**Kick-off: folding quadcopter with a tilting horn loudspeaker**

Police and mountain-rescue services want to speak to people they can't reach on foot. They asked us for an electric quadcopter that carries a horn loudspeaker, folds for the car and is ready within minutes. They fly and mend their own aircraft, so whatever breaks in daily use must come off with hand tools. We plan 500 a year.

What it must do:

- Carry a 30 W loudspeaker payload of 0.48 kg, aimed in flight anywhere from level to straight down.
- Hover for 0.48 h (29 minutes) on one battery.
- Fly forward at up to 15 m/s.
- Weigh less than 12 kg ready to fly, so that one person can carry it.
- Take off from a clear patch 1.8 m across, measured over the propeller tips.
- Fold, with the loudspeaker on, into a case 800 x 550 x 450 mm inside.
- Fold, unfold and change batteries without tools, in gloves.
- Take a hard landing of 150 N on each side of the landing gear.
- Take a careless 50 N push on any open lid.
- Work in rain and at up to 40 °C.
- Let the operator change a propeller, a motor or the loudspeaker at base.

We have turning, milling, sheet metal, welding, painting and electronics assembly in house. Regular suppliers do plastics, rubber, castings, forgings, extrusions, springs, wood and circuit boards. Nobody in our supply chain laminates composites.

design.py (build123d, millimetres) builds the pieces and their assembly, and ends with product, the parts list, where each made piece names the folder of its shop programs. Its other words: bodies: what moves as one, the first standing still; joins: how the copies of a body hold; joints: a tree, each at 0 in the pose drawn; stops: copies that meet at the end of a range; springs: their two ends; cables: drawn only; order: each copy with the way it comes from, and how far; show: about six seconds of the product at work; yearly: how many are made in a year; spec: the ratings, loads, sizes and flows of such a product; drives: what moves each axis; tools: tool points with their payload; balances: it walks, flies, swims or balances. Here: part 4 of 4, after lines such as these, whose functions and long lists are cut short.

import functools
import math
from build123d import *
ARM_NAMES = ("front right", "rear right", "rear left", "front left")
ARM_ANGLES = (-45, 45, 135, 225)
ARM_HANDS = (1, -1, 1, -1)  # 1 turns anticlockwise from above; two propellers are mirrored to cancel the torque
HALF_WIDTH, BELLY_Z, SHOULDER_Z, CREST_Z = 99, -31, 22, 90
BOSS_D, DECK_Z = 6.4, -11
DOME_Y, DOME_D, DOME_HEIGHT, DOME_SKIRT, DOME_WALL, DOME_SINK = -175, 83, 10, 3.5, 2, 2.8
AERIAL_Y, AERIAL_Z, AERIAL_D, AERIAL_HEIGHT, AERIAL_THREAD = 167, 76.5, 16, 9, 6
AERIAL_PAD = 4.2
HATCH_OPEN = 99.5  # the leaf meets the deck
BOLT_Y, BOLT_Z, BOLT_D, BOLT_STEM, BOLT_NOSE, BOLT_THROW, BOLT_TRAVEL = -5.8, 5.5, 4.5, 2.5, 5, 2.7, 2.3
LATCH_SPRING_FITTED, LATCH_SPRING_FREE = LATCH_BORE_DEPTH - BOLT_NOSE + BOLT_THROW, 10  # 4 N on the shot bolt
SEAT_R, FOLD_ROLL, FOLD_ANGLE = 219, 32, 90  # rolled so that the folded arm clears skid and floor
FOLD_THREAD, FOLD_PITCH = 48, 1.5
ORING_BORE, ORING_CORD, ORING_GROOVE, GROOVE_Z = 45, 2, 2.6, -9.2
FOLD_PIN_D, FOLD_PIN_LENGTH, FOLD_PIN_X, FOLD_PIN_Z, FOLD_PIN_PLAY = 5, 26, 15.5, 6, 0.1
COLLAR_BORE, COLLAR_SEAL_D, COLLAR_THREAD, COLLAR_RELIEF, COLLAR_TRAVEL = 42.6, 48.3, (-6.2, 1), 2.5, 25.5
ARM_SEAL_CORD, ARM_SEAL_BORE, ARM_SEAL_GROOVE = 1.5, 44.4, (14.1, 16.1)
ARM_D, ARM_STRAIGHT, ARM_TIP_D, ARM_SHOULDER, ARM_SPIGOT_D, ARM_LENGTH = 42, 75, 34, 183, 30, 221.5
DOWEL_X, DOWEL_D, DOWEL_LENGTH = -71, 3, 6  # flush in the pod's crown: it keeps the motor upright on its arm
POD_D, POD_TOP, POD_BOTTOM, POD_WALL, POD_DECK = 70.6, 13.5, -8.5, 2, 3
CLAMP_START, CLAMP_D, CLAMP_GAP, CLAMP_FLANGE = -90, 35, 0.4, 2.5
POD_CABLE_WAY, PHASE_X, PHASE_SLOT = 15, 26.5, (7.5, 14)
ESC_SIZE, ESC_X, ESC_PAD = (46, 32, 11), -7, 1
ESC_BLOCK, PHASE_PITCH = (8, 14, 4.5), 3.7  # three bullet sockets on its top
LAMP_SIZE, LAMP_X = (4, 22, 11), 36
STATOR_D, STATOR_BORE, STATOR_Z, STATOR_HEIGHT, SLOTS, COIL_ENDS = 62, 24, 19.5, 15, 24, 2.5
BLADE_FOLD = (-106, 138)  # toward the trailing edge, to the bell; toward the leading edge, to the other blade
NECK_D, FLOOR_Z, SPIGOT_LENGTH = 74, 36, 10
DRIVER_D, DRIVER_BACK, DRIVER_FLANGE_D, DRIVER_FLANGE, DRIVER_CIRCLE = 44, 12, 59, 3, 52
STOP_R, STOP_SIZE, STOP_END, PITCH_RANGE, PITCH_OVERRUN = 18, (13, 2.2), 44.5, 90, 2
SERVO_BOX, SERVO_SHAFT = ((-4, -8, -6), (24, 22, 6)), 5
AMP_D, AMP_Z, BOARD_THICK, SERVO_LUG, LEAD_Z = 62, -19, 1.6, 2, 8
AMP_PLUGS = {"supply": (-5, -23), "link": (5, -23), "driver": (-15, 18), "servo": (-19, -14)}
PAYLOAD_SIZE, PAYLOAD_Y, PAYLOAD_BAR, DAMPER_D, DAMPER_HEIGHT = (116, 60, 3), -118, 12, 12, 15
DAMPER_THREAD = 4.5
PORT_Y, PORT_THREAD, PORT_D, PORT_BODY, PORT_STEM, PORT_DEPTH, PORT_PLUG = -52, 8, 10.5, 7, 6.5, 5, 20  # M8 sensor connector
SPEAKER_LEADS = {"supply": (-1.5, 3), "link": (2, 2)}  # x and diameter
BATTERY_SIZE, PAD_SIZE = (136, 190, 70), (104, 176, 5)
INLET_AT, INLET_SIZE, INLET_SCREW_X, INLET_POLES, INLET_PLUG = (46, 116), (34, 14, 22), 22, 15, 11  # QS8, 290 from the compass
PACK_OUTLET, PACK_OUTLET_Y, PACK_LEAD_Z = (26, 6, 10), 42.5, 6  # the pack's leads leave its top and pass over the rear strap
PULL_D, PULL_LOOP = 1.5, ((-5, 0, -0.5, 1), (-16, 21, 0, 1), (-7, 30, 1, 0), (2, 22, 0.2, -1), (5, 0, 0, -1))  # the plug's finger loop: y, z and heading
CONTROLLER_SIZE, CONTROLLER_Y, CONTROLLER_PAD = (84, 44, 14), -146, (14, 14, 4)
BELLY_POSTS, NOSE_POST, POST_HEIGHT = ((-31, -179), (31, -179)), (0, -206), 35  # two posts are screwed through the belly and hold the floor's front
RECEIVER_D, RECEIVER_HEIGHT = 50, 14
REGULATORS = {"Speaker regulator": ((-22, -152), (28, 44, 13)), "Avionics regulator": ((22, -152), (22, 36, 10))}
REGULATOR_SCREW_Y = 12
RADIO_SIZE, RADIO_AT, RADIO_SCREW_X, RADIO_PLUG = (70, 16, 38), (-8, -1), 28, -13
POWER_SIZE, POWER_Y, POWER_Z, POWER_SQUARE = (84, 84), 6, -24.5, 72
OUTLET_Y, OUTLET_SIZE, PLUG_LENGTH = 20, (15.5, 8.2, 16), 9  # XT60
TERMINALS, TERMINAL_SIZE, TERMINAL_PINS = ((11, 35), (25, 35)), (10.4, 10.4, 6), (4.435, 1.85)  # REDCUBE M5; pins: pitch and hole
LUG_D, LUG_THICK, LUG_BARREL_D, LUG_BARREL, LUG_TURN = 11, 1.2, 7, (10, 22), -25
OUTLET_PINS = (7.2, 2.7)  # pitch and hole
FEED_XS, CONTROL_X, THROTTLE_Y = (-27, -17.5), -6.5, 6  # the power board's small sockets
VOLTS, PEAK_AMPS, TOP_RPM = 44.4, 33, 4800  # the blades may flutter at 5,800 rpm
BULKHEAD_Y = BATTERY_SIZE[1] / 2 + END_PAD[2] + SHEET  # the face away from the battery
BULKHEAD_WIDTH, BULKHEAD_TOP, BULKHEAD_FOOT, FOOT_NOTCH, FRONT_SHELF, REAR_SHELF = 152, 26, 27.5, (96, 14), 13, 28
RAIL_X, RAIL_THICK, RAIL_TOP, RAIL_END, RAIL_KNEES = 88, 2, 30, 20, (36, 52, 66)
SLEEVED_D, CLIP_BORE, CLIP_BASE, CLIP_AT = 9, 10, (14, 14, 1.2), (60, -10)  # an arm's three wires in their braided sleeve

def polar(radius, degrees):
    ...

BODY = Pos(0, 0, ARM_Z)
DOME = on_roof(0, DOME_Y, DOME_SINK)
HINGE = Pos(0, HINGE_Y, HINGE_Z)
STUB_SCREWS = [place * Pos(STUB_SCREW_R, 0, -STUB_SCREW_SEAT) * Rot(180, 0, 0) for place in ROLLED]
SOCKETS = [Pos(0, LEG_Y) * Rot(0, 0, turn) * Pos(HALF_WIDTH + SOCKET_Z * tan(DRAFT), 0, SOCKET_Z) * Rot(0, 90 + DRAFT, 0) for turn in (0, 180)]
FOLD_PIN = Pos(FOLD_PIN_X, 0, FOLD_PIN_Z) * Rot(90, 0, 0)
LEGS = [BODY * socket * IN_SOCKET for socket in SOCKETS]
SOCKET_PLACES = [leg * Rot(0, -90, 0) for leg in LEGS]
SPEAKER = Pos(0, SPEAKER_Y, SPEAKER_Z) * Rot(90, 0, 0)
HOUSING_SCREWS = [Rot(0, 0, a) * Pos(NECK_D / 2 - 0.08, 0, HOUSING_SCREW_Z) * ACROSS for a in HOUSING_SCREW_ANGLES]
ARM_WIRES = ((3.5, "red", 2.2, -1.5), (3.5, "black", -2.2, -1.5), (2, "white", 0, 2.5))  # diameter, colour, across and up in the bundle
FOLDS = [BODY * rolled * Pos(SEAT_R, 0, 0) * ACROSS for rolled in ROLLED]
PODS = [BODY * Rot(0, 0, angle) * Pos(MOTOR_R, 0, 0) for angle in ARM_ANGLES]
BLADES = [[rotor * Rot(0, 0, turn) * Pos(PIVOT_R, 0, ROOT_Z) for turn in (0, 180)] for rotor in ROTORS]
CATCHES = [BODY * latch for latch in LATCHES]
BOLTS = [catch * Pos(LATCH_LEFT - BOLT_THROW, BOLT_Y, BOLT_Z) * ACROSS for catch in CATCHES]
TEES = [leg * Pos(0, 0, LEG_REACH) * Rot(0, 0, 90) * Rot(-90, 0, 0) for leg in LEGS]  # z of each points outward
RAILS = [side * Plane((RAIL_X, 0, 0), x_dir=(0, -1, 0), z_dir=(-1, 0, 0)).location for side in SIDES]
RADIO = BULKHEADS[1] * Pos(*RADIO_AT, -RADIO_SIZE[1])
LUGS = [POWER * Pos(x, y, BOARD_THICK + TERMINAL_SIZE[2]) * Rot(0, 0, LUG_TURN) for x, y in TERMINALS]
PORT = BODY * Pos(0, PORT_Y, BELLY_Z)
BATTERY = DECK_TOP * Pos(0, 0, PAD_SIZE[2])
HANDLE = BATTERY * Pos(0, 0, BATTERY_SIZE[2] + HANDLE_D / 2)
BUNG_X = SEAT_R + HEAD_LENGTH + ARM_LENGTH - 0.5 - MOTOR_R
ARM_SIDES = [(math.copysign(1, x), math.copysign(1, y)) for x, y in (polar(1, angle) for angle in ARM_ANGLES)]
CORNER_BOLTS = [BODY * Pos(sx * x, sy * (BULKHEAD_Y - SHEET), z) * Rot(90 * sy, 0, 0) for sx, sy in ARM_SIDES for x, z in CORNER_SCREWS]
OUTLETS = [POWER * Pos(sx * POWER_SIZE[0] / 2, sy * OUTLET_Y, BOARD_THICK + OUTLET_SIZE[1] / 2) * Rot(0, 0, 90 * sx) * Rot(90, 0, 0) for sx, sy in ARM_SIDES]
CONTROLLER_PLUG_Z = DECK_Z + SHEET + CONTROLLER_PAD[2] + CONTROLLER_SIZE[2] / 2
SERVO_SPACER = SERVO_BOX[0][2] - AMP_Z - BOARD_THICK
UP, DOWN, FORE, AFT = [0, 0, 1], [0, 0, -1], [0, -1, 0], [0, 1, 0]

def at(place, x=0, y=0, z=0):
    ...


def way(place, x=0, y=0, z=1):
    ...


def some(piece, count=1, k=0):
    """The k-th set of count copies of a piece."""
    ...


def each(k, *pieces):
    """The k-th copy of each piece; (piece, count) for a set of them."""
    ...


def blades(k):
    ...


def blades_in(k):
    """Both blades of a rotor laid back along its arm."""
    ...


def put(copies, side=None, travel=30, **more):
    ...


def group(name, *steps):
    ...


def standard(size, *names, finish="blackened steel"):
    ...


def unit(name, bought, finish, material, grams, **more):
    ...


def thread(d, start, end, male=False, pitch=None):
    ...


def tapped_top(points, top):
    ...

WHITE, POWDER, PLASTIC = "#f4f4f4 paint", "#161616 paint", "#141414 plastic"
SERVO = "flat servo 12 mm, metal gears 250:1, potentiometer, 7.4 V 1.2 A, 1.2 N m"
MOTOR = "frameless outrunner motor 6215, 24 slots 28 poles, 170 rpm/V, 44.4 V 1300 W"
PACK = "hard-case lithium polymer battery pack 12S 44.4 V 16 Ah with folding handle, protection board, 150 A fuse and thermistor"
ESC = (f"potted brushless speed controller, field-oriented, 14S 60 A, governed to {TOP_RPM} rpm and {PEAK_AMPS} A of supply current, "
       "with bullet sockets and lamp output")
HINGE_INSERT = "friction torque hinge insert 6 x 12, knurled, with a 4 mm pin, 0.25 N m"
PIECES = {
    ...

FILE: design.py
    **standard("TAPPING 2.9x13", "Driver screw"), **standard("TAPPING 2.9x22", "Servo screw"),
    **standard(f"ISO2338 {DOWEL_D}x{DOWEL_LENGTH}", "Pod dowel", finish="blackened steel"),
    **standard(f"ISO2338 {FOLD_PIN_D}x{FOLD_PIN_LENGTH}", "Fold pin", finish="stainless steel"),
    **standard(f"ORING {ORING_BORE}x{ORING_CORD}", "Collar seal", finish="black rubber"),
    **standard(f"ORING {ARM_D}x{ARM_SEAL_CORD}", "Arm seal", finish="black rubber"),
    **standard("BEARING 698", "Bearing outer ring", "Bearing inner ring", finish="steel"),
    **unit("Stator", MOTOR, "copper", "electrical steel M270-35A", 165), **unit("Magnet ring", MOTOR, POWDER, "mild steel S235", 85),
    **unit("Thrust washer", "shim washer 4.3 x 11 x 1", "stainless steel", "stainless steel 304", 0.6),
    **unit("Bearing spacer", "bearing spacer sleeve 8.1 x 10 x 11.4", "aluminium", "aluminium 6061-T6", 0.8),
    **unit("Wave washer", "wave spring washer for bearing preload 8.2 x 11, 25 N at 1.0", "steel", "spring steel", 0.1),
    **unit("Blade spring", "three disc spring washers DIN 2093 C 16 x 8.2 x 0.4 in series, 125 N", "blackened steel", "spring steel", 1.4),
    **unit("Blade washer", "PTFE washer 8.2 x 18 x 0.5", PLASTIC, "PTFE", 0.2),
    **unit("Blade bush", "sintered bronze plain bearing 8 x 10 x 6", "bronze", "sintered bronze", 1.2),
    **unit("Blade screw", "extra-low-head screw M4 x 6, head 11 x 1.4", "blackened steel", "stainless steel 304", 1.4, threads=[thread(4, (0, 0, 0), (0, 0, -6), True)]),
    **unit("Hinge barrel", HINGE_INSERT, "steel", "steel C45", 1.4), **unit("Hinge pin", HINGE_INSERT, "steel", "steel C45", 2),
    **unit("Arm bung", "split membrane grommet for a 27 mm bore", "black rubber", "rubber EPDM", 2.5),
    **unit("Cable clip", "self-adhesive cable clip for a 9 mm harness", "white plastic", "PA6", 0.5),
    **unit("Speed controller", ESC, PLASTIC, "aluminium 6061-T6", 42),
    **unit("Thermal pad", "self-adhesive thermal pad 46 x 32 x 1", "grey rubber", "silicone", 3),
    **unit("Lamp", "LED navigation lamp module 5 V 0.5 W", "white plastic", "PC", 2),
    **unit("Aerial", "stub aerial 2.4 GHz with M6 bulkhead stud", "#b4b4b4 plastic", "ABS", 6,
           threads=[thread(AERIAL_THREAD, (0, 0, 0), (0, 0, -AERIAL_PAD - 5), True, 0.75)]),
    **unit("Aerial nut", "panel nut M6 x 0.75", "brass", "brass C360", 0.5, threads=[thread(AERIAL_THREAD, (0, 0, 0), (0, 0, 2), False, 0.75)]),
    **unit("Hatch seal", "self-adhesive soft EPDM sponge strip 3 x 3", "black foam", "foam", 1),
    **unit("Compression driver", "neodymium compression driver 30 W 8 ohm, 18 mm throat", "steel", "mild steel S235", 190),
    **unit("Servo case", SERVO, "#30343c plastic", "aluminium 6061-T6", 24), **unit("Servo output", SERVO, "steel", "steel C45", 2),
    **unit("Servo spacer", f"nylon spacer 3.2 x 6 x {SERVO_SPACER:.1f}", "white plastic", "PA6", 0.3),
    **unit("Speaker grommet", "membrane grommet for a 9 mm hole in a 2 mm wall", "black rubber", "rubber EPDM", 0.4),
    **unit("Payload socket", "M8 panel socket, 4 poles, 4 A, IP67", "nickel", "brass C360", 4,
           threads=[thread(PORT_THREAD, (0, 0, PORT_STEM), (0, 0, 0), True, 0.5), thread(PORT_THREAD, (0, 0, -PORT_BODY), (0, 0, PORT_DEPTH + 1 - PORT_BODY), False, 1)]),
    **unit("Payload nut", "panel nut M8 x 0.5", "nickel", "brass C360", 0.8, threads=[thread(PORT_THREAD, (0, 0, 0), (0, 0, 2.5), False, 0.5)]),
    **unit("Payload plug", "M8 cable plug, 4 poles, 4 A, keyed, with coupling screw", PLASTIC, "PA6", 4, threads=[thread(PORT_THREAD, (0, 0, PORT_DEPTH), (0, 0, 0), True, 1)]),
    **unit("Cable tie", "cable tie 2.5 x 100", PLASTIC, "PA6", 0.1),
    **unit("Damper", "silicone bobbin damper 12 x 15 with two M3 steel inserts", "black rubber", "silicone", 3,
           threads=[thread(3, (0, 0, 0), (0, 0, DAMPER_THREAD)), thread(3, (0, 0, DAMPER_HEIGHT), (0, 0, DAMPER_HEIGHT - DAMPER_THREAD))]),
    **unit("Arm socket", "XT60PW board socket 60 A", "yellow plastic", "PA6", 4), **unit("Arm plug", "XT60 cable plug 60 A", "yellow plastic", "PA6", 4),
    **unit("Arm fuse", "surface-mount fuse 40 A, 60 V DC", "white plastic", "FR4", 0.3),
    **unit("Main terminal", "REDCUBE solder-in screw terminal M5, 85 A continuous, 150 A for a minute", "tin", "brass C360", 5,
           threads=[thread(5, (0, 0, TERMINAL_SIZE[2]), (0, 0, 0))]),
    **unit("Main lug", "crimp ring terminal M5 for 8 AWG, sleeved", "tin", "copper", 3),
    **unit("Battery socket", "QS8 panel socket, 110 A continuous, 180 A peak", PLASTIC, "PA6", 20),
    **unit("Battery plug", "QS8-S anti-spark plug with pull cord, 110 A continuous, 180 A peak", PLASTIC, "PA6", 18),
    **unit("Battery", PACK, "#2b2f3a plastic", "ABS", 3900), **unit("Battery handle", PACK, "aluminium", "aluminium 6061-T6", 11),
    **unit("Side pad", "self-adhesive EPDM sponge pad 60 x 10 x 2", "black foam", "foam", 0.2),
    **unit("End pad", "self-adhesive EPDM sponge pad 60 x 10 x 5", "black foam", "foam", 0.5),
    **unit("Battery strap", "hook-and-loop cinch strap 20 x 500", "#a02020 fabric", "fabric", 9),
    **unit("Speaker regulator", "step-down regulator, 60 V in, 24 V 3 A out", "aluminium", "aluminium 6061-T6", 32,
           threads=tapped_top([(0, -REGULATOR_SCREW_Y), (0, REGULATOR_SCREW_Y)], REGULATORS["Speaker regulator"][1][2])),
    **unit("Avionics regulator", "step-down regulator, 60 V in, 5.2 V 5 A out", "aluminium", "aluminium 6061-T6", 16,
           threads=tapped_top([(0, -REGULATOR_SCREW_Y), (0, REGULATOR_SCREW_Y)], REGULATORS["Avionics regulator"][1][2])),
    **unit("Flight controller", "flight controller with gyroscopes, accelerometers and barometer, 5 V 2.5 W", "#30343c plastic", "aluminium 6061-T6", 60),
    **unit("Damping pad", "self-adhesive gel damping pad 14 x 14 x 4", "blue rubber", "silicone", 0.8),
    **unit("Satellite receiver", "GNSS receiver with compass, self-adhesive base, 5 V 1 W", PLASTIC, "ABS", 32),
    **unit("Radio", "control and telemetry radio 2.4 GHz, 5 V 4 W", "#30343c plastic", "aluminium 6061-T6", 70,
           threads=tapped_top([(-RADIO_SCREW_X, 0), (RADIO_SCREW_X, 0)], RADIO_SIZE[1])),
    **unit("Post", "hexagon spacer M3 x 35", "aluminium", "aluminium 6061-T6", 1.8, threads=[thread(3, (0, 0, 0), (0, 0, POST_HEIGHT))]),
}

BODIES = {
    "frame": ["Lower shell-1"],
    "hatch": ["Hatch-1", "Hinge leaf-1", *each(0, ("Hinge barrel", 2), ("Leaf screw", 4), ("Latch body", 2), ("Latch screw", 4), ("Latch spring", 2))],
    "speaker": each(0, "Horn", "Reflector", "Driver gasket", "Compression driver", ("Driver screw", 3), "Housing gasket", "Rear housing", ("Housing screw", 3),
                    "Speaker grommet", "Speaker board", "Speaker board screw", ("Servo spacer", 2), "Servo case", ("Servo screw", 2), ("Pivot bush", 2), "Cable tie"),
    "battery handle": ["Battery handle-1"],
}
JOINS = [
    ["Upper shell-1", "Lower shell-1", "glue"], ["Dome-1", "Upper shell-1", "glue"], ["Hatch seal-1", "Upper shell-1", "glue"],
    *[[*each(k, "Hinge pin", "Hinge seat"), "press"] for k in range(2)], *[[barrel, "Hinge leaf-1", "press"] for barrel in some("Hinge barrel", 2)],
    *[[bush, "Rear housing-1", "press"] for bush in some("Pivot bush", 2)],
    *[[insert, "Lower shell-1", "press"] for insert in some("Board insert", 4)],  # melted in
    ["End pad-1", "Front bulkhead-1", "glue"], ["End pad-2", "Rear bulkhead-1", "glue"],
    *[[pad, "Battery tray-1", "glue"] for pad in ("Battery pad-1", *some("Side pad", 2))],
    *[[strap, held, "tie"] for strap in some("Battery strap", 2) for held in ("Battery-1", "Battery tray-1")],  # cinched, and shut by hook and loop
    *[[pad, held, "glue"] for pad in some("Damping pad", 4) for held in ("Nose floor-1", "Flight controller-1")],
    ["Satellite receiver-1", "Receiver shelf-1", "glue"], *[[terminal, "Power board-1", "solder"] for terminal in some("Main terminal", 2)],
    ["Battery plug-1", "Battery socket-1", "press"],  # this and the arm plugs hold by sprung contacts and pull off by hand
]
JOINTS = [
    {"name": "speaker pitch", "type": "hinge", "on": "frame", "moves": "speaker", "at": at(SPEAKER), "axis": [1, 0, 0], "range": [0, PITCH_RANGE]},
    {"name": "hatch", "type": "hinge", "on": "frame", "moves": "hatch", "at": at(BODY * HINGE), "axis": [-1, 0, 0], "range": [0, HATCH_OPEN],
     "after": {"left latch": BOLT_TRAVEL, "right latch": BOLT_TRAVEL}, "holds_by": ["Hinge barrel-1", "Hinge pin-1"]},
    {"name": "battery handle", "type": "hinge", "on": "frame", "moves": "battery handle", "at": at(HANDLE), "axis": [-1, 0, 0], "range": [0, 180],
     "after": {"left latch": BOLT_TRAVEL, "right latch": BOLT_TRAVEL, "hatch": 90}, "holds_by": "hand"},
]
STOPS_MET = [{"joint": "hatch", "at": HATCH_OPEN, "between": ["Hinge leaf-1", "Upper shell-1"]}]
DRIVES = [{"joint": "speaker pitch", "by": ["Servo case-1", "Servo output-1"], "rated": 0.8, "peak": 1.2, "speed": 60}]
SPRINGS, ORDER = [], []
COLLAR_TURNS = 360 * COLLAR_TRAVEL / FOLD_PITCH

for k, side in enumerate(("left", "right")):
    BODIES[f"{side} bolt"] = each(k, "Latch bolt", "Latch knob")
    JOINTS.append({"name": f"{side} latch", "type": "slide", "on": "hatch", "moves": f"{side} bolt", "at": at(BOLTS[k]), "axis": way(BOLTS[k]), "range": [0, BOLT_TRAVEL]})
    STOPS_MET += [{"joint": f"{side} latch", "at": 0, "between": each(k, "Latch knob", "Latch body")},
                  {"joint": f"{side} latch", "at": BOLT_TRAVEL, "between": each(k, "Latch bolt", "Latch body")}]
    SPRINGS.append({"copy": f"Latch spring-{k + 1}", "from": [f"{side} bolt", at(BOLTS[k], z=BOLT_NOSE)], "to": ["hatch", at(BOLTS[k], z=BOLT_NOSE + LATCH_SPRING_FITTED)]})

for k, name in enumerate(ARM_NAMES):
    fold, out, down = FOLDS[k], way(FOLDS[k]), way(FOLDS[k], 1, 0, 0)
    one = lambda piece: f"{piece}-{k + 1}"
    outer, inner, washers, bushes = some("Bearing outer ring", 2, k), some("Bearing inner ring", 2, k), some("Blade washer", 4, k), some("Blade bush", 2, k)
    BODIES[f"{name} arm"] = each(k, "Moving half", "Fold pin", "Arm", "Arm screw", "Arm bung", "Pod", "Pod dowel", "Clamp cap", ("Clamp screw", 4), "Pod cover",
                                 ("Cover screw", 4), "Thermal pad", "Speed controller", "Lamp", "Lamp lens", "Motor base", ("Motor screw", 4), "Stator") + outer
    BODIES[f"{name} collar"] = each(k, "Collar", "Arm seal")
    BODIES[f"{name} rotor"] = each(k, "Bell cap", "Magnet ring", "Motor shaft", "Bearing spacer", "Wave washer", "Thrust washer", "Shaft screw", "Hub", ("Hub screw", 4), "Hub strap",
                                   ("Blade pin", 2), ("Blade spring", 2), ("Blade screw", 2)) + inner + washers
    JOINS += [[*each(k, a, b), how] for a, b, how in (
        ("Fold pin", "Moving half", "press"), ("Arm", "Moving half", "glue"), ("Arm", "Pod", "clamp"), ("Arm", "Clamp cap", "clamp"), ("Lamp lens", "Pod", "glue"),
        ("Thermal pad", "Pod cover", "glue"), ("Speed controller", "Thermal pad", "glue"), ("Lamp", "Pod cover", "glue"), ("Stator", "Motor base", "glue"),
        ("Magnet ring", "Bell cap", "glue"), ("Motor shaft", "Bell cap", "press"), ("Arm plug", "Arm socket", "press"), ("Pod dowel", "Pod", "press"),
        ("Arm bung", "Arm", "press"), ("Root tube", "Corner plate", "weld"), ("Fixed half", "Root tube", "glue"))]  # the welds are TIG, in a jig
    JOINS += [[one("Corner plate"), f"Side rail-{k // 2 + 1}", "weld"], [one("Cable clip"), f"Side rail-{k // 2 + 1}", "glue"]]
    JOINS += [[piece, one(seat), "press"] for pieces, seat in ((some("Corner nut", 4, k), "Corner plate"), (some("Blade pin", 2, k), "Hub"), (outer, "Motor base")) for piece in pieces]
    JOINS += [[one("Fixed half"), shell, "glue"] for shell in ("Lower shell-1", "Upper shell-1")]
    JOINS += [[one(piece), "Power board-1", "solder"] for piece in ("Arm socket", "Arm fuse")]
    JOINTS += [
        {"name": f"{name} fold", "type": "hinge", "on": "frame", "moves": f"{name} arm", "at": at(fold * FOLD_PIN), "axis": way(fold, 0, 1, 0), "range": [0, FOLD_ANGLE],
         "after": {f"{name} collar": COLLAR_TURNS, **blades_in(k)}, "holds_by": each(k, "Moving half", "Fixed half")},  # pressed together by the collar
        {"name": f"{name} collar", "type": "screw", "on": f"{name} arm", "moves": f"{name} collar", "at": at(fold), "axis": out, "pitch": FOLD_PITCH,
         "range": [0, COLLAR_TURNS], "comes_out": True},  # it rides on the arm, leaves the fixed half's thread after four turns and slides the rest
        {"name": f"{name} rotor", "type": "hinge", "on": f"{name} arm", "moves": f"{name} rotor", "at": at(PODS[k], z=STATOR_Z), "axis": [0, 0, ARM_HANDS[k]]}]
    STOPS_MET += [{"joint": f"{name} fold", "at": angle, "between": each(k, "Moving half", "Fixed half")} for angle in (0, FOLD_ANGLE)]
    DRIVES.append({"joint": f"{name} rotor", "by": each(k, "Stator", "Magnet ring"), "rated": 1.1, "peak": 2.2, "speed": TOP_RPM * 6})  # hover asks 0.75
    for i, blade in enumerate(blades(k)):
        BODIES[f"{name} blade {i + 1}"] = [blade, bushes[i]]
        JOINS.append([bushes[i], blade, "press"])
        ORDER.append(group(f"{name} blade {i + 1}", put(blade), put(bushes[i], UP)))
        JOINTS.append({"name": f"{name} blade {i + 1}", "type": "hinge", "on": f"{name} rotor", "moves": f"{name} blade {i + 1}", "at": at(BLADES[k][i]),
                       "axis": [0, 0, ARM_HANDS[k]], "range": list(BLADE_FOLD), "holds_by": [washers[2 * i + 1], blade]})
    ORDER += [
        group(f"{name} bell", put(one("Bell cap")), put(one("Motor shaft"), UP, 40), put(one("Magnet ring"), DOWN)),
        group(f"{name} motor", put(one("Motor base")), put([outer[0], inner[0]], DOWN), put(one("Bearing spacer"), UP), put([outer[1], inner[1]], UP),
              put(one("Stator"), UP), put(one("Wave washer"), UP), put(f"@{name} bell", UP, 40), put(one("Thrust washer"), DOWN), put(one("Shaft screw"), DOWN)),
        group(f"{name} propeller", put(one("Hub")), put(some("Blade pin", 2, k), DOWN), put(washers[::2], UP), put(f"@{name} blade 1", UP), put(f"@{name} blade 2", UP),
              put(washers[1::2], UP), put(one("Hub strap"), UP), put(some("Blade spring", 2, k), UP), put(some("Blade screw", 2, k), UP)),  # and balanced
        group(f"{name} cover", put(one("Pod cover")), put(each(k, "Thermal pad", "Lamp"), UP), put(one("Speed controller"), UP)),
        group(f"{name} pod", put(one("Pod")), put(one("Pod dowel"), UP), put(f"@{name} motor", UP), put(some("Motor screw", 4, k), DOWN, 40), put(one("Lamp lens"), DOWN),
              put(f"@{name} cover", DOWN), put(some("Cover screw", 4, k), DOWN)),
        group(f"{name} collar", put(one("Collar")), put(one("Arm seal"), out)),
        group(f"{name} arm", put(one("Fixed half")), put(one("Collar seal"), out), put(one("Moving half"), out), put(one("Fold pin"), way(fold, 0, 1, 0), 45),
              put(one("Arm"), out, 50), put(f"@{name} collar", out, 260), put(one("Arm screw"), down),
              put(one("Arm bung"), out), put(f"@{name} pod", UP, 50), put(one("Clamp cap"), DOWN), put(some("Clamp screw", 4, k), DOWN))]

for k, side in enumerate(("right", "left")):
    tee, halves, sleeves = TEES[k], some("Tee half", 2, k), some("Skid sleeve", 2, k)
    leg, skid, socket = each(k, "Leg", "Skid", "Leg socket")
    JOINS += [[leg, grip, "clamp"] for grip in (socket, *halves)] + [[skid, piece, "glue"] for piece in halves + sleeves]
    ORDER.append(group(f"{side} gear", put(halves[1]), put([leg, skid], way(tee)), put(halves[0], way(tee)), put(some("Tee screw", 4, k), way(tee, z=-1)),
                       put(some("Tee nut", 4, k), way(tee)), put(sleeves[0], way(tee, 1, 0, 0), 170), put(sleeves[1], way(tee, -1, 0, 0), 170),
                       put(socket, way(LEGS[k], z=-1), 60), put(f"Pinch screw-{k + 1}", way(SOCKET_PLACES[k]))))
    ends = [(i, [0, ARM_SIDES[i][1], 0]) for i in (2 * k, 2 * k + 1)]
    ORDER += [group(f"{side} weldment", put(f"Side rail-{k + 1}"), *[put(f"{piece}-{i + 1}", end) for piece in ("Corner plate", "Root tube") for i, end in ends]),
              group(f"{side} frame", put(f"@{side} weldment"), *[put(some("Corner nut", 4, i), end) for i, end in ends], put(some("Cable clip", 2, k), way(RAILS[k])))]

ORDER += [
    group("speaker back", put("Rear housing-1"), put("Speaker grommet-1", DOWN), put("Pivot bush-1", [1, 0, 0]), put("Pivot bush-2", [-1, 0, 0]),
          put("Speaker board-1", FORE, 70), put(["Speaker board screw-1", *some("Servo spacer", 2)], FORE, 70), put(["Servo case-1", "Servo output-1"], FORE, 60),
          put(some("Servo screw", 2), FORE, 70), put("Cable tie-1", in_place="tied")),
    group("speaker", put("Horn-1"), put("Reflector-1", FORE, 70), put(["Driver gasket-1", "Housing gasket-1"], AFT), put("Compression driver-1", AFT),
          put(some("Driver screw", 3), AFT), put("@speaker back", AFT, 40), *[put(f"Housing screw-{i + 1}", way(SPEAKER * p)) for i, p in enumerate(HOUSING_SCREWS)]),
    group("payload", put("Bracket-1"), put("Payload plate-1", UP), put(some("Bracket screw", 4), UP), put("@speaker", DOWN, 70), put("Drive axle-1", [1, 0, 0]),
          put("Idler axle-1", [-1, 0, 0]), put(some("Axle screw", 2), [1, 0, 0]), put(some("Axle screw", 2, 1), [-1, 0, 0])),
    group("power board", put("Power board-1"), put([*some("Arm socket", 4), *some("Arm fuse", 4), *some("Main terminal", 2)], UP)),
    group("front bulkhead", put("Front bulkhead-1"), put("End pad-1", AFT)),
    group("rear bulkhead", put("Rear bulkhead-1"), put("Battery socket-1", UP), put(some("Inlet screw", 2), UP), put(some("Inlet nut", 2), DOWN),
          put("Radio-1", AFT), put([*some("Radio screw", 2), "End pad-2"], FORE)),
    group("avionics", put("Nose floor-1"), put(["Speaker regulator-1", "Avionics regulator-1"], DOWN), put(each(0, ("Regulator screw", 4), ("Damping pad", 4), ("Post", 3)), UP),
          put("Post screw-1", DOWN), put("Flight controller-1", UP, 50), put("Receiver shelf-1", UP), put([*some("Shelf screw", 3), "Satellite receiver-1"], UP)),
    group("hinge", put("Hinge leaf-1"),
          *[step for k, side in enumerate(([-1, 0, 0], [1, 0, 0])) for step in (put(each(k, "Hinge barrel", "Hinge pin"), side), put(each(k, "Hinge seat"), side))]),
    group("lid", put("Hatch-1"), *[step for k, c in enumerate(CATCHES) for step in (put(f"Latch body-{k + 1}", way(c)), put(some("Latch screw", 2, k), way(c, z=-1)))]),
    group("top", put("Upper shell-1"), put("Dome-1", way(DOME)), put(["Aerial-1", "Hatch seal-1"], UP), put("Aerial nut-1", DOWN, 90),
          put("@hinge", DOWN, 90), put(some("Seat screw", 4), DOWN, 90), put("@lid", UP), put(some("Leaf screw", 4), DOWN, 90),
          *[step for k, c in enumerate(CATCHES) for step in (put(f"Latch keeper-{k + 1}", way(c)), put(some("Keeper screw", 2, k), way(c, z=-1), 90))],
          *[step for k, b in enumerate(BOLTS) for step in (put(f"Latch spring-{k + 1}", way(b, z=-1), 22), put(f"Latch bolt-{k + 1}", way(b, z=-1), 22), put(f"Latch knob-{k + 1}", way(b), 10))]),
    put("Lower shell-1"), put(some("Board insert", 4), UP, 40), put(["Payload socket-1", *some("Damper", 4)], DOWN), put(["Payload nut-1", *some("Damper screw", 4)], UP, 40),
    *[step for k, (side, s) in enumerate(zip(("right", "left"), SOCKETS))
      for step in (put(f"Backing angle-{k + 1}", way(s, z=-1)), put(f"@{side} gear", way(s)), put(some("Socket screw", 4, k), way(s)))],
    put("@power board", UP, 40), put(some("Power board screw", 4), UP, 40), put(some("Main lug", 2), UP, 40), put(some("Lug screw", 2), UP, 40),
    put("@avionics", UP, 50), put(some("Floor screw", 2), UP, 70), put(some("Belly screw", 2), DOWN, 40),
    put("@right frame", UP, 60), put("@left frame", UP, 60), put(some("Rail screw", 4), UP, 50), put("@front bulkhead", UP, 50), put("@rear bulkhead", UP, 60),
    *[step for k, name in enumerate(ARM_NAMES) for step in (put(some("Corner screw", 4, k), way(CORNER_BOLTS[4 * k])), put(f"@{name} arm", way(FOLDS[k]), 50),
                                                            put(f"Stub screw-{k + 1}", way(STUB_SCREWS[k])), put(f"Arm plug-{k + 1}", way(OUTLETS[k]), 7.5))],
    put("Battery tray-1", UP, 60),
    put([*some("Tray screw", 4), *some("Strut screw", 4), "Battery pad-1"], UP, 60), put(some("Side pad", 2), UP, 60),
    # The battery goes in last of all, through the open hatch; here it comes before the top is bonded on
    put(["Battery-1", "Battery handle-1"], UP, 60), put(some("Battery strap", 2), in_place="threaded"), put("Battery plug-1", UP), put("@top", UP, 90),
    put("@payload", DOWN), put([*some("Payload screw", 4), "Payload plug-1"], DOWN),
    *[step for k, name in enumerate(ARM_NAMES) for step in (put(f"@{name} propeller", UP), put(some("Hub screw", 4, k), UP))],
]


def cable(d, colour, *points):
    """A point is (body, place, where, direction)."""
    return {"d": d, "finish": f"{colour} rubber", "through": [[body, at(place, *where), way(place, *heading)] for body, place, where, heading in points]}


def run(body, place, *points):
    """Points (x, y, z, and the direction there) of a cable on one body."""
    return [(body, place, p[:3], p[3:]) for p in points]


# Rails
#   44.4 V: battery with its own fuse, 28 A in hover and 135 A peak, by 8 AWG through the anti-spark plug (the isolator) to two terminals on the power board.
#           These leads lie in the tail, away from the compass. Each speed controller takes 33 A peak from its own 40 A fuse there by a 14 AWG pair, which is clipped and sleeved
#           through the fold, and feeds its stator by three phases on bullet plugs, and its lamp with 5 V.
#           The throttle commands a speed, not a duty: top speed and current limit are locked in each controller, whatever the battery's charge.
#   24 V:   speaker regulator, 3 A, fused on the power board; by the payload plug it feeds the speaker board, whose amplifier drives the compression driver
#           and is turned down when a thermistor finds the housing hot.
#   7.4 V:  regulator on the speaker board, 2 A, for the pitch servo, whose potentiometer is inside it.
#   5.2 V:  avionics regulator, 5 A, fused on the power board; feeds the flight controller, and through it receiver and radio.
# Signals: the flight controller sends four throttles to the power board, which passes one down each arm and returns the battery voltage;
#   a serial lead goes by the payload plug to the speaker board. There is no brake or encoder. The disarm command by radio cuts all four drives.
CABLES = []
SLACK = ((283, -10), (321, 10.5), (359, -9.5), (395, 6.5))  # 20 mm in each arm, which folding draws through the hinge
for k, name in enumerate(ARM_NAMES):
    arm_body, (sx, sy), axis = f"{name} arm", ARM_SIDES[k], BODY * Rot(0, 0, ARM_ANGLES[k])
    esc_rear, esc_front, esc_z = ESC_X - ESC_SIZE[0] / 2, ESC_X + ESC_SIZE[0] / 2, POD_BOTTOM + ESC_PAD + ESC_SIZE[2] / 2
    clip_x = RAIL_X - RAIL_THICK - CLIP_BASE[2] - CLIP_BORE / 2

    def harness(side=0, up=0):
        """From the clip through rail, corner plate and fold; side is toward the body's middle."""
        return [*run("frame", BODY, (sx * (clip_x - side), sy * CLIP_AT[0], CLIP_AT[1] + up, 0, sy, 0.15)),
                *run("frame", axis, (144, side * sx * sy, up, 1, 0, 0.1), (185, side * sx * sy, up + 5, 1, 0, 0)),
                *run(arm_body, axis, (248, side * sx * sy, up - 1, 1, 0, 0))]

    CABLES.append(cable(SLEEVED_D, "black", *harness()))
    for d, colour, side, up in ARM_WIRES:
        across = side * sx * sy
        start = ((sx * (POWER_SIZE[0] / 2 + PLUG_LENGTH), POWER_Y + sy * (OUTLET_Y + math.copysign(OUTLET_PINS[0] / 2, side)), POWER_Z + BOARD_THICK + OUTLET_SIZE[1] / 2, sx, 0, 0)
                 if side else (sx * (POWER_SIZE[0] / 2 - 3), POWER_Y + sy * THROTTLE_Y, POWER_Z + BOARD_THICK + 2, sx, 0, 0))
        CABLES.append(cable(d, colour, *run("frame", BODY, start, (sx * (75 - side), sy * 43, up - 16.5, sx * 0.45, sy, 0.45)), *harness(side, up),
                            *run(arm_body, axis, *[(r, across, up + wave, 1, 0, 0) for r, wave in SLACK]),
                            *run(arm_body, PODS[k], (CLAMP_START + 12, across, up, 1, 0, 0), (BUNG_X, across, up, 1, 0, 0), (esc_rear, across, esc_z + up + 1.5, 1, 0, 0))))
    phase_z = POD_BOTTOM + ESC_PAD + ESC_SIZE[2] + 2
    for y in (-PHASE_PITCH, 0, PHASE_PITCH):  # long enough to be plugged in with the cover off
        CABLES.append(cable(3.5, "black", *run(arm_body, PODS[k], (esc_rear + ESC_BLOCK[0], y, phase_z, 1, 0, 0), (PHASE_X + phase_z - STATOR_Z + COIL_ENDS, y, phase_z, 1, 0, 0),
                                               (PHASE_X, y, STATOR_Z - COIL_ENDS, 0, 0, 1))))
    for y, colour in ((7.6, "red"), (9, "black")):
        CABLES.append(cable(1.2, colour, *run(arm_body, PODS[k], (esc_front, y, esc_z, 1, 0, 0), (LAMP_X - LAMP_SIZE[0] / 2, y, esc_z, 1, 0, 0))))

board_z, board_front = POWER_Z + BOARD_THICK + 2, POWER_Y - POWER_SIZE[1] / 2
for side, lug, colour in zip((-1, 1), LUGS, ("red", "black")):
    x, inlet_y, battery_rear = INLET_AT[0] + side * INLET_POLES / 2, INLET_AT[1], BATTERY_SIZE[1] / 2
    plug_top, barrel_z = BULKHEAD_TOP + 2.5 + INLET_PLUG, LUG_THICK - LUG_BARREL_D / 2 - 0.2
    lead_z = BATTERY_SIZE[2] + PACK_LEAD_Z
    CABLES += [cable(6.5, colour, *run("frame", BATTERY, (x, PACK_OUTLET_Y + PACK_OUTLET[1] / 2, lead_z, 0, 1, 0), (x, battery_rear, lead_z, 0, 1, 0),
                                       (x, inlet_y, lead_z + battery_rear - inlet_y, 0, 0, -1)), *run("frame", BODY, (x, inlet_y, plug_top, 0, 0, -1))),
               cable(6.5, colour, *run("frame", BODY, (x, inlet_y, BULKHEAD_TOP - INLET_SIZE[2], 0, 0, -1), (x - 5, 92, -19.5, -0.3, -1, 0)),
                     *run("frame", lug, (0, LUG_BARREL[1], barrel_z, 0, -1, 0)))]
pull_loop = run("frame", BODY * Pos(*INLET_AT, plug_top), *[(0, y, z, 0, *heading) for y, z, *heading in PULL_LOOP])
CABLES.append({**cable(PULL_D, "red", *pull_loop), "finish": "red fabric"})
for ((x, y), size), from_x in zip(REGULATORS.values(), FEED_XS):
    for lane, colour in ((-1, "red"), (1, "black")):
        CABLES.append(cable(1.6, colour, *run("frame", BODY, (from_x + lane, board_front + 3, board_z, 0, -1, 0), (from_x + lane, -84, -23, 0, -1, 0),
                                              (x - 7 + lane, y + size[1] / 2, DECK_Z - size[2] / 2, 0, -1, 0))))
fc_front, fc_rear, fc_z = CONTROLLER_Y - CONTROLLER_SIZE[1] / 2 + 1.5, CONTROLLER_Y + CONTROLLER_SIZE[1] / 2 - 1.5, CONTROLLER_PLUG_Z
receiver_x, receiver_y = polar(RECEIVER_D / 2, 30)
for lane, colour in ((-1, "red"), (1, "black")):
    CABLES.append(cable(1.6, colour, *run("frame", BODY, (14 + lane, -170, -16, 0, -1, 0), (11 + lane, -184, -7, 0, 0, 1), (8 + lane, fc_front, fc_z, 0, 1, 0))))
CABLES += [
    cable(2.5, "grey", *run("frame", BODY, (-12, fc_rear, fc_z, 0, 1, 0), (-11, -114, -8, 0, 0.3, -1), (-9, -98, -17, 0, 1, 0), (CONTROL_X, board_front + 3, board_z, 0, 1, 0))),
    cable(2.5, "grey", *run("frame", BODY, (CONTROLLER_SIZE[0] / 2 - 1.5, CONTROLLER_Y, fc_z, 1, 0, 0), (54, CONTROLLER_Y, fc_z + 15, 0, 0, 1),
                            (receiver_x, DOME_Y + receiver_y, DECK_Z + POST_HEIGHT + 7, -receiver_x, -receiver_y, 0))),
    cable(2.5, "grey", *run("frame", BODY, (-32, fc_rear, fc_z, 0, 1, 0), (-34, -114, -8, -0.2, 0.3, -1), (-42, -96, -17, -0.3, 1, 0), (-47, -45, -15, 0, 1, 0),
                            (-47, -24, -12.8, 0, 1, 0), (-47, 36, -12.8, 0, 1, 0), (-48, 58, -15.5, 0, 1, 0), (-52, 99, -16, 0, 1, 0)),
          *run("frame", RADIO, (1.5 - RADIO_SIZE[0] / 2, RADIO_PLUG, RADIO_SIZE[1] / 2, 1, 0, 0))),
    cable(1.8, "black", *run("frame", BODY, (0, BULKHEAD_Y + RADIO_SIZE[1], RADIO_AT[1], 0, 1, 0), (0, AERIAL_Y, AERIAL_Z - AERIAL_PAD - 5, 0, 0, 1))),
]
amp_top = AMP_Z + BOARD_THICK
for plug, source in (("supply", [(-14, -130, -17, 0, 1, 0)]), ("link", [(0, fc_rear, fc_z, 0, 1, 0), (1, -114, -8, 0, 0.3, -1), (2, -98, -17, 0, 1, 0)])):
    x, d = SPEAKER_LEADS[plug]
    CABLES.append(cable(d, "black", *run("frame", BODY, *source, (x, PORT_Y - 9.5, BELLY_Z + PORT_STEM + 9.5, 0, 1, 0), (x, PORT_Y, BELLY_Z + PORT_STEM, 0, 0, -1))))
    CABLES.append(cable(d, "black", *run("frame", PORT, (x, 0, -PORT_BODY - PORT_PLUG, 0, 0, -1)),
                        *run("speaker", SPEAKER, (x, -62, -8, 0, -0.2, 1), (x, -NECK_D / 2 - 4, LEAD_Z, 0, 1, 0), (x, -31.5, LEAD_Z, 0, 1, 0),
                             (*AMP_PLUGS[plug], -3, 0, 0, -1), (*AMP_PLUGS[plug], amp_top, 0, 0, -1))))
for lane, colour in ((2, "red"), (-2, "black")):
    x, y = AMP_PLUGS["driver"]
    CABLES.append(cable(1.6, colour, *run("speaker", SPEAKER, (x, y + lane, amp_top, 0, 0, 1), (-11, 11 + lane, DRIVER_BACK, 0, 0, 1))))
for lane, colour in ((-1, "brown"), (0, "red"), (1, "orange")):
    x, y = AMP_PLUGS["servo"]
    CABLES.append(cable(1.2, colour, *run("speaker", SPEAKER, (x, y + 2 * lane, amp_top, 0, 0, 1), (SERVO_BOX[0][0], -3 + 1.4 * lane, 0, 1, 0, 0))))


def all_four(joint, value):
    return {f"{name} {joint}": value for name in ARM_NAMES}


BLADES_IN = {joint: angle for k in range(4) for joint, angle in blades_in(k).items()}
SHOW = [{"move": {**all_four("rotor", 900), "speaker pitch": PITCH_RANGE}, "seconds": 1.6, "steady": True},
        {"move": {**all_four("rotor", 1800), "speaker pitch": 0}, "seconds": 1.6, "steady": True},
        {"move": {**BLADES_IN, **all_four("collar", COLLAR_TURNS), "left latch": BOLT_TRAVEL, "right latch": BOLT_TRAVEL}, "seconds": 1.1},
        {"move": {**all_four("fold", FOLD_ANGLE), "hatch": 90}, "seconds": 1.4},
        {"move": {"battery handle": 90}, "seconds": 0.5}]

product = {
    "name": "Folding quadcopter with tilting horn loudspeaker",
    "yearly": 500,
    "pieces": PIECES,
    "bodies": BODIES,
    "joins": JOINS,
    "joints": JOINTS,
    "stops": STOPS_MET,
    "springs": SPRINGS,
    "drives": DRIVES,
    "tools": [{"on": "Payload plate-1", "at": at(SPEAKER), "payload_kg": 0.48}],  # the loudspeaker's own mass
    "balances": True,
    "cables": CABLES,
    "order": ORDER,
    "show": SHOW,
    "spec": {"grams": 9400, "volts": VOLTS, "watts": 1170, "run_hours": 0.48,
             "loads": [{"on": "Hub-1", "newtons": 80, "way": UP},
                       {"on": "Skid-1", "newtons": 150, "way": UP, "at": at(TEES[0])},  # a landing at 3 g
                       {"joint": "front right fold", "newton_metres": 40}, {"joint": "hatch", "newtons": 50}]},
}
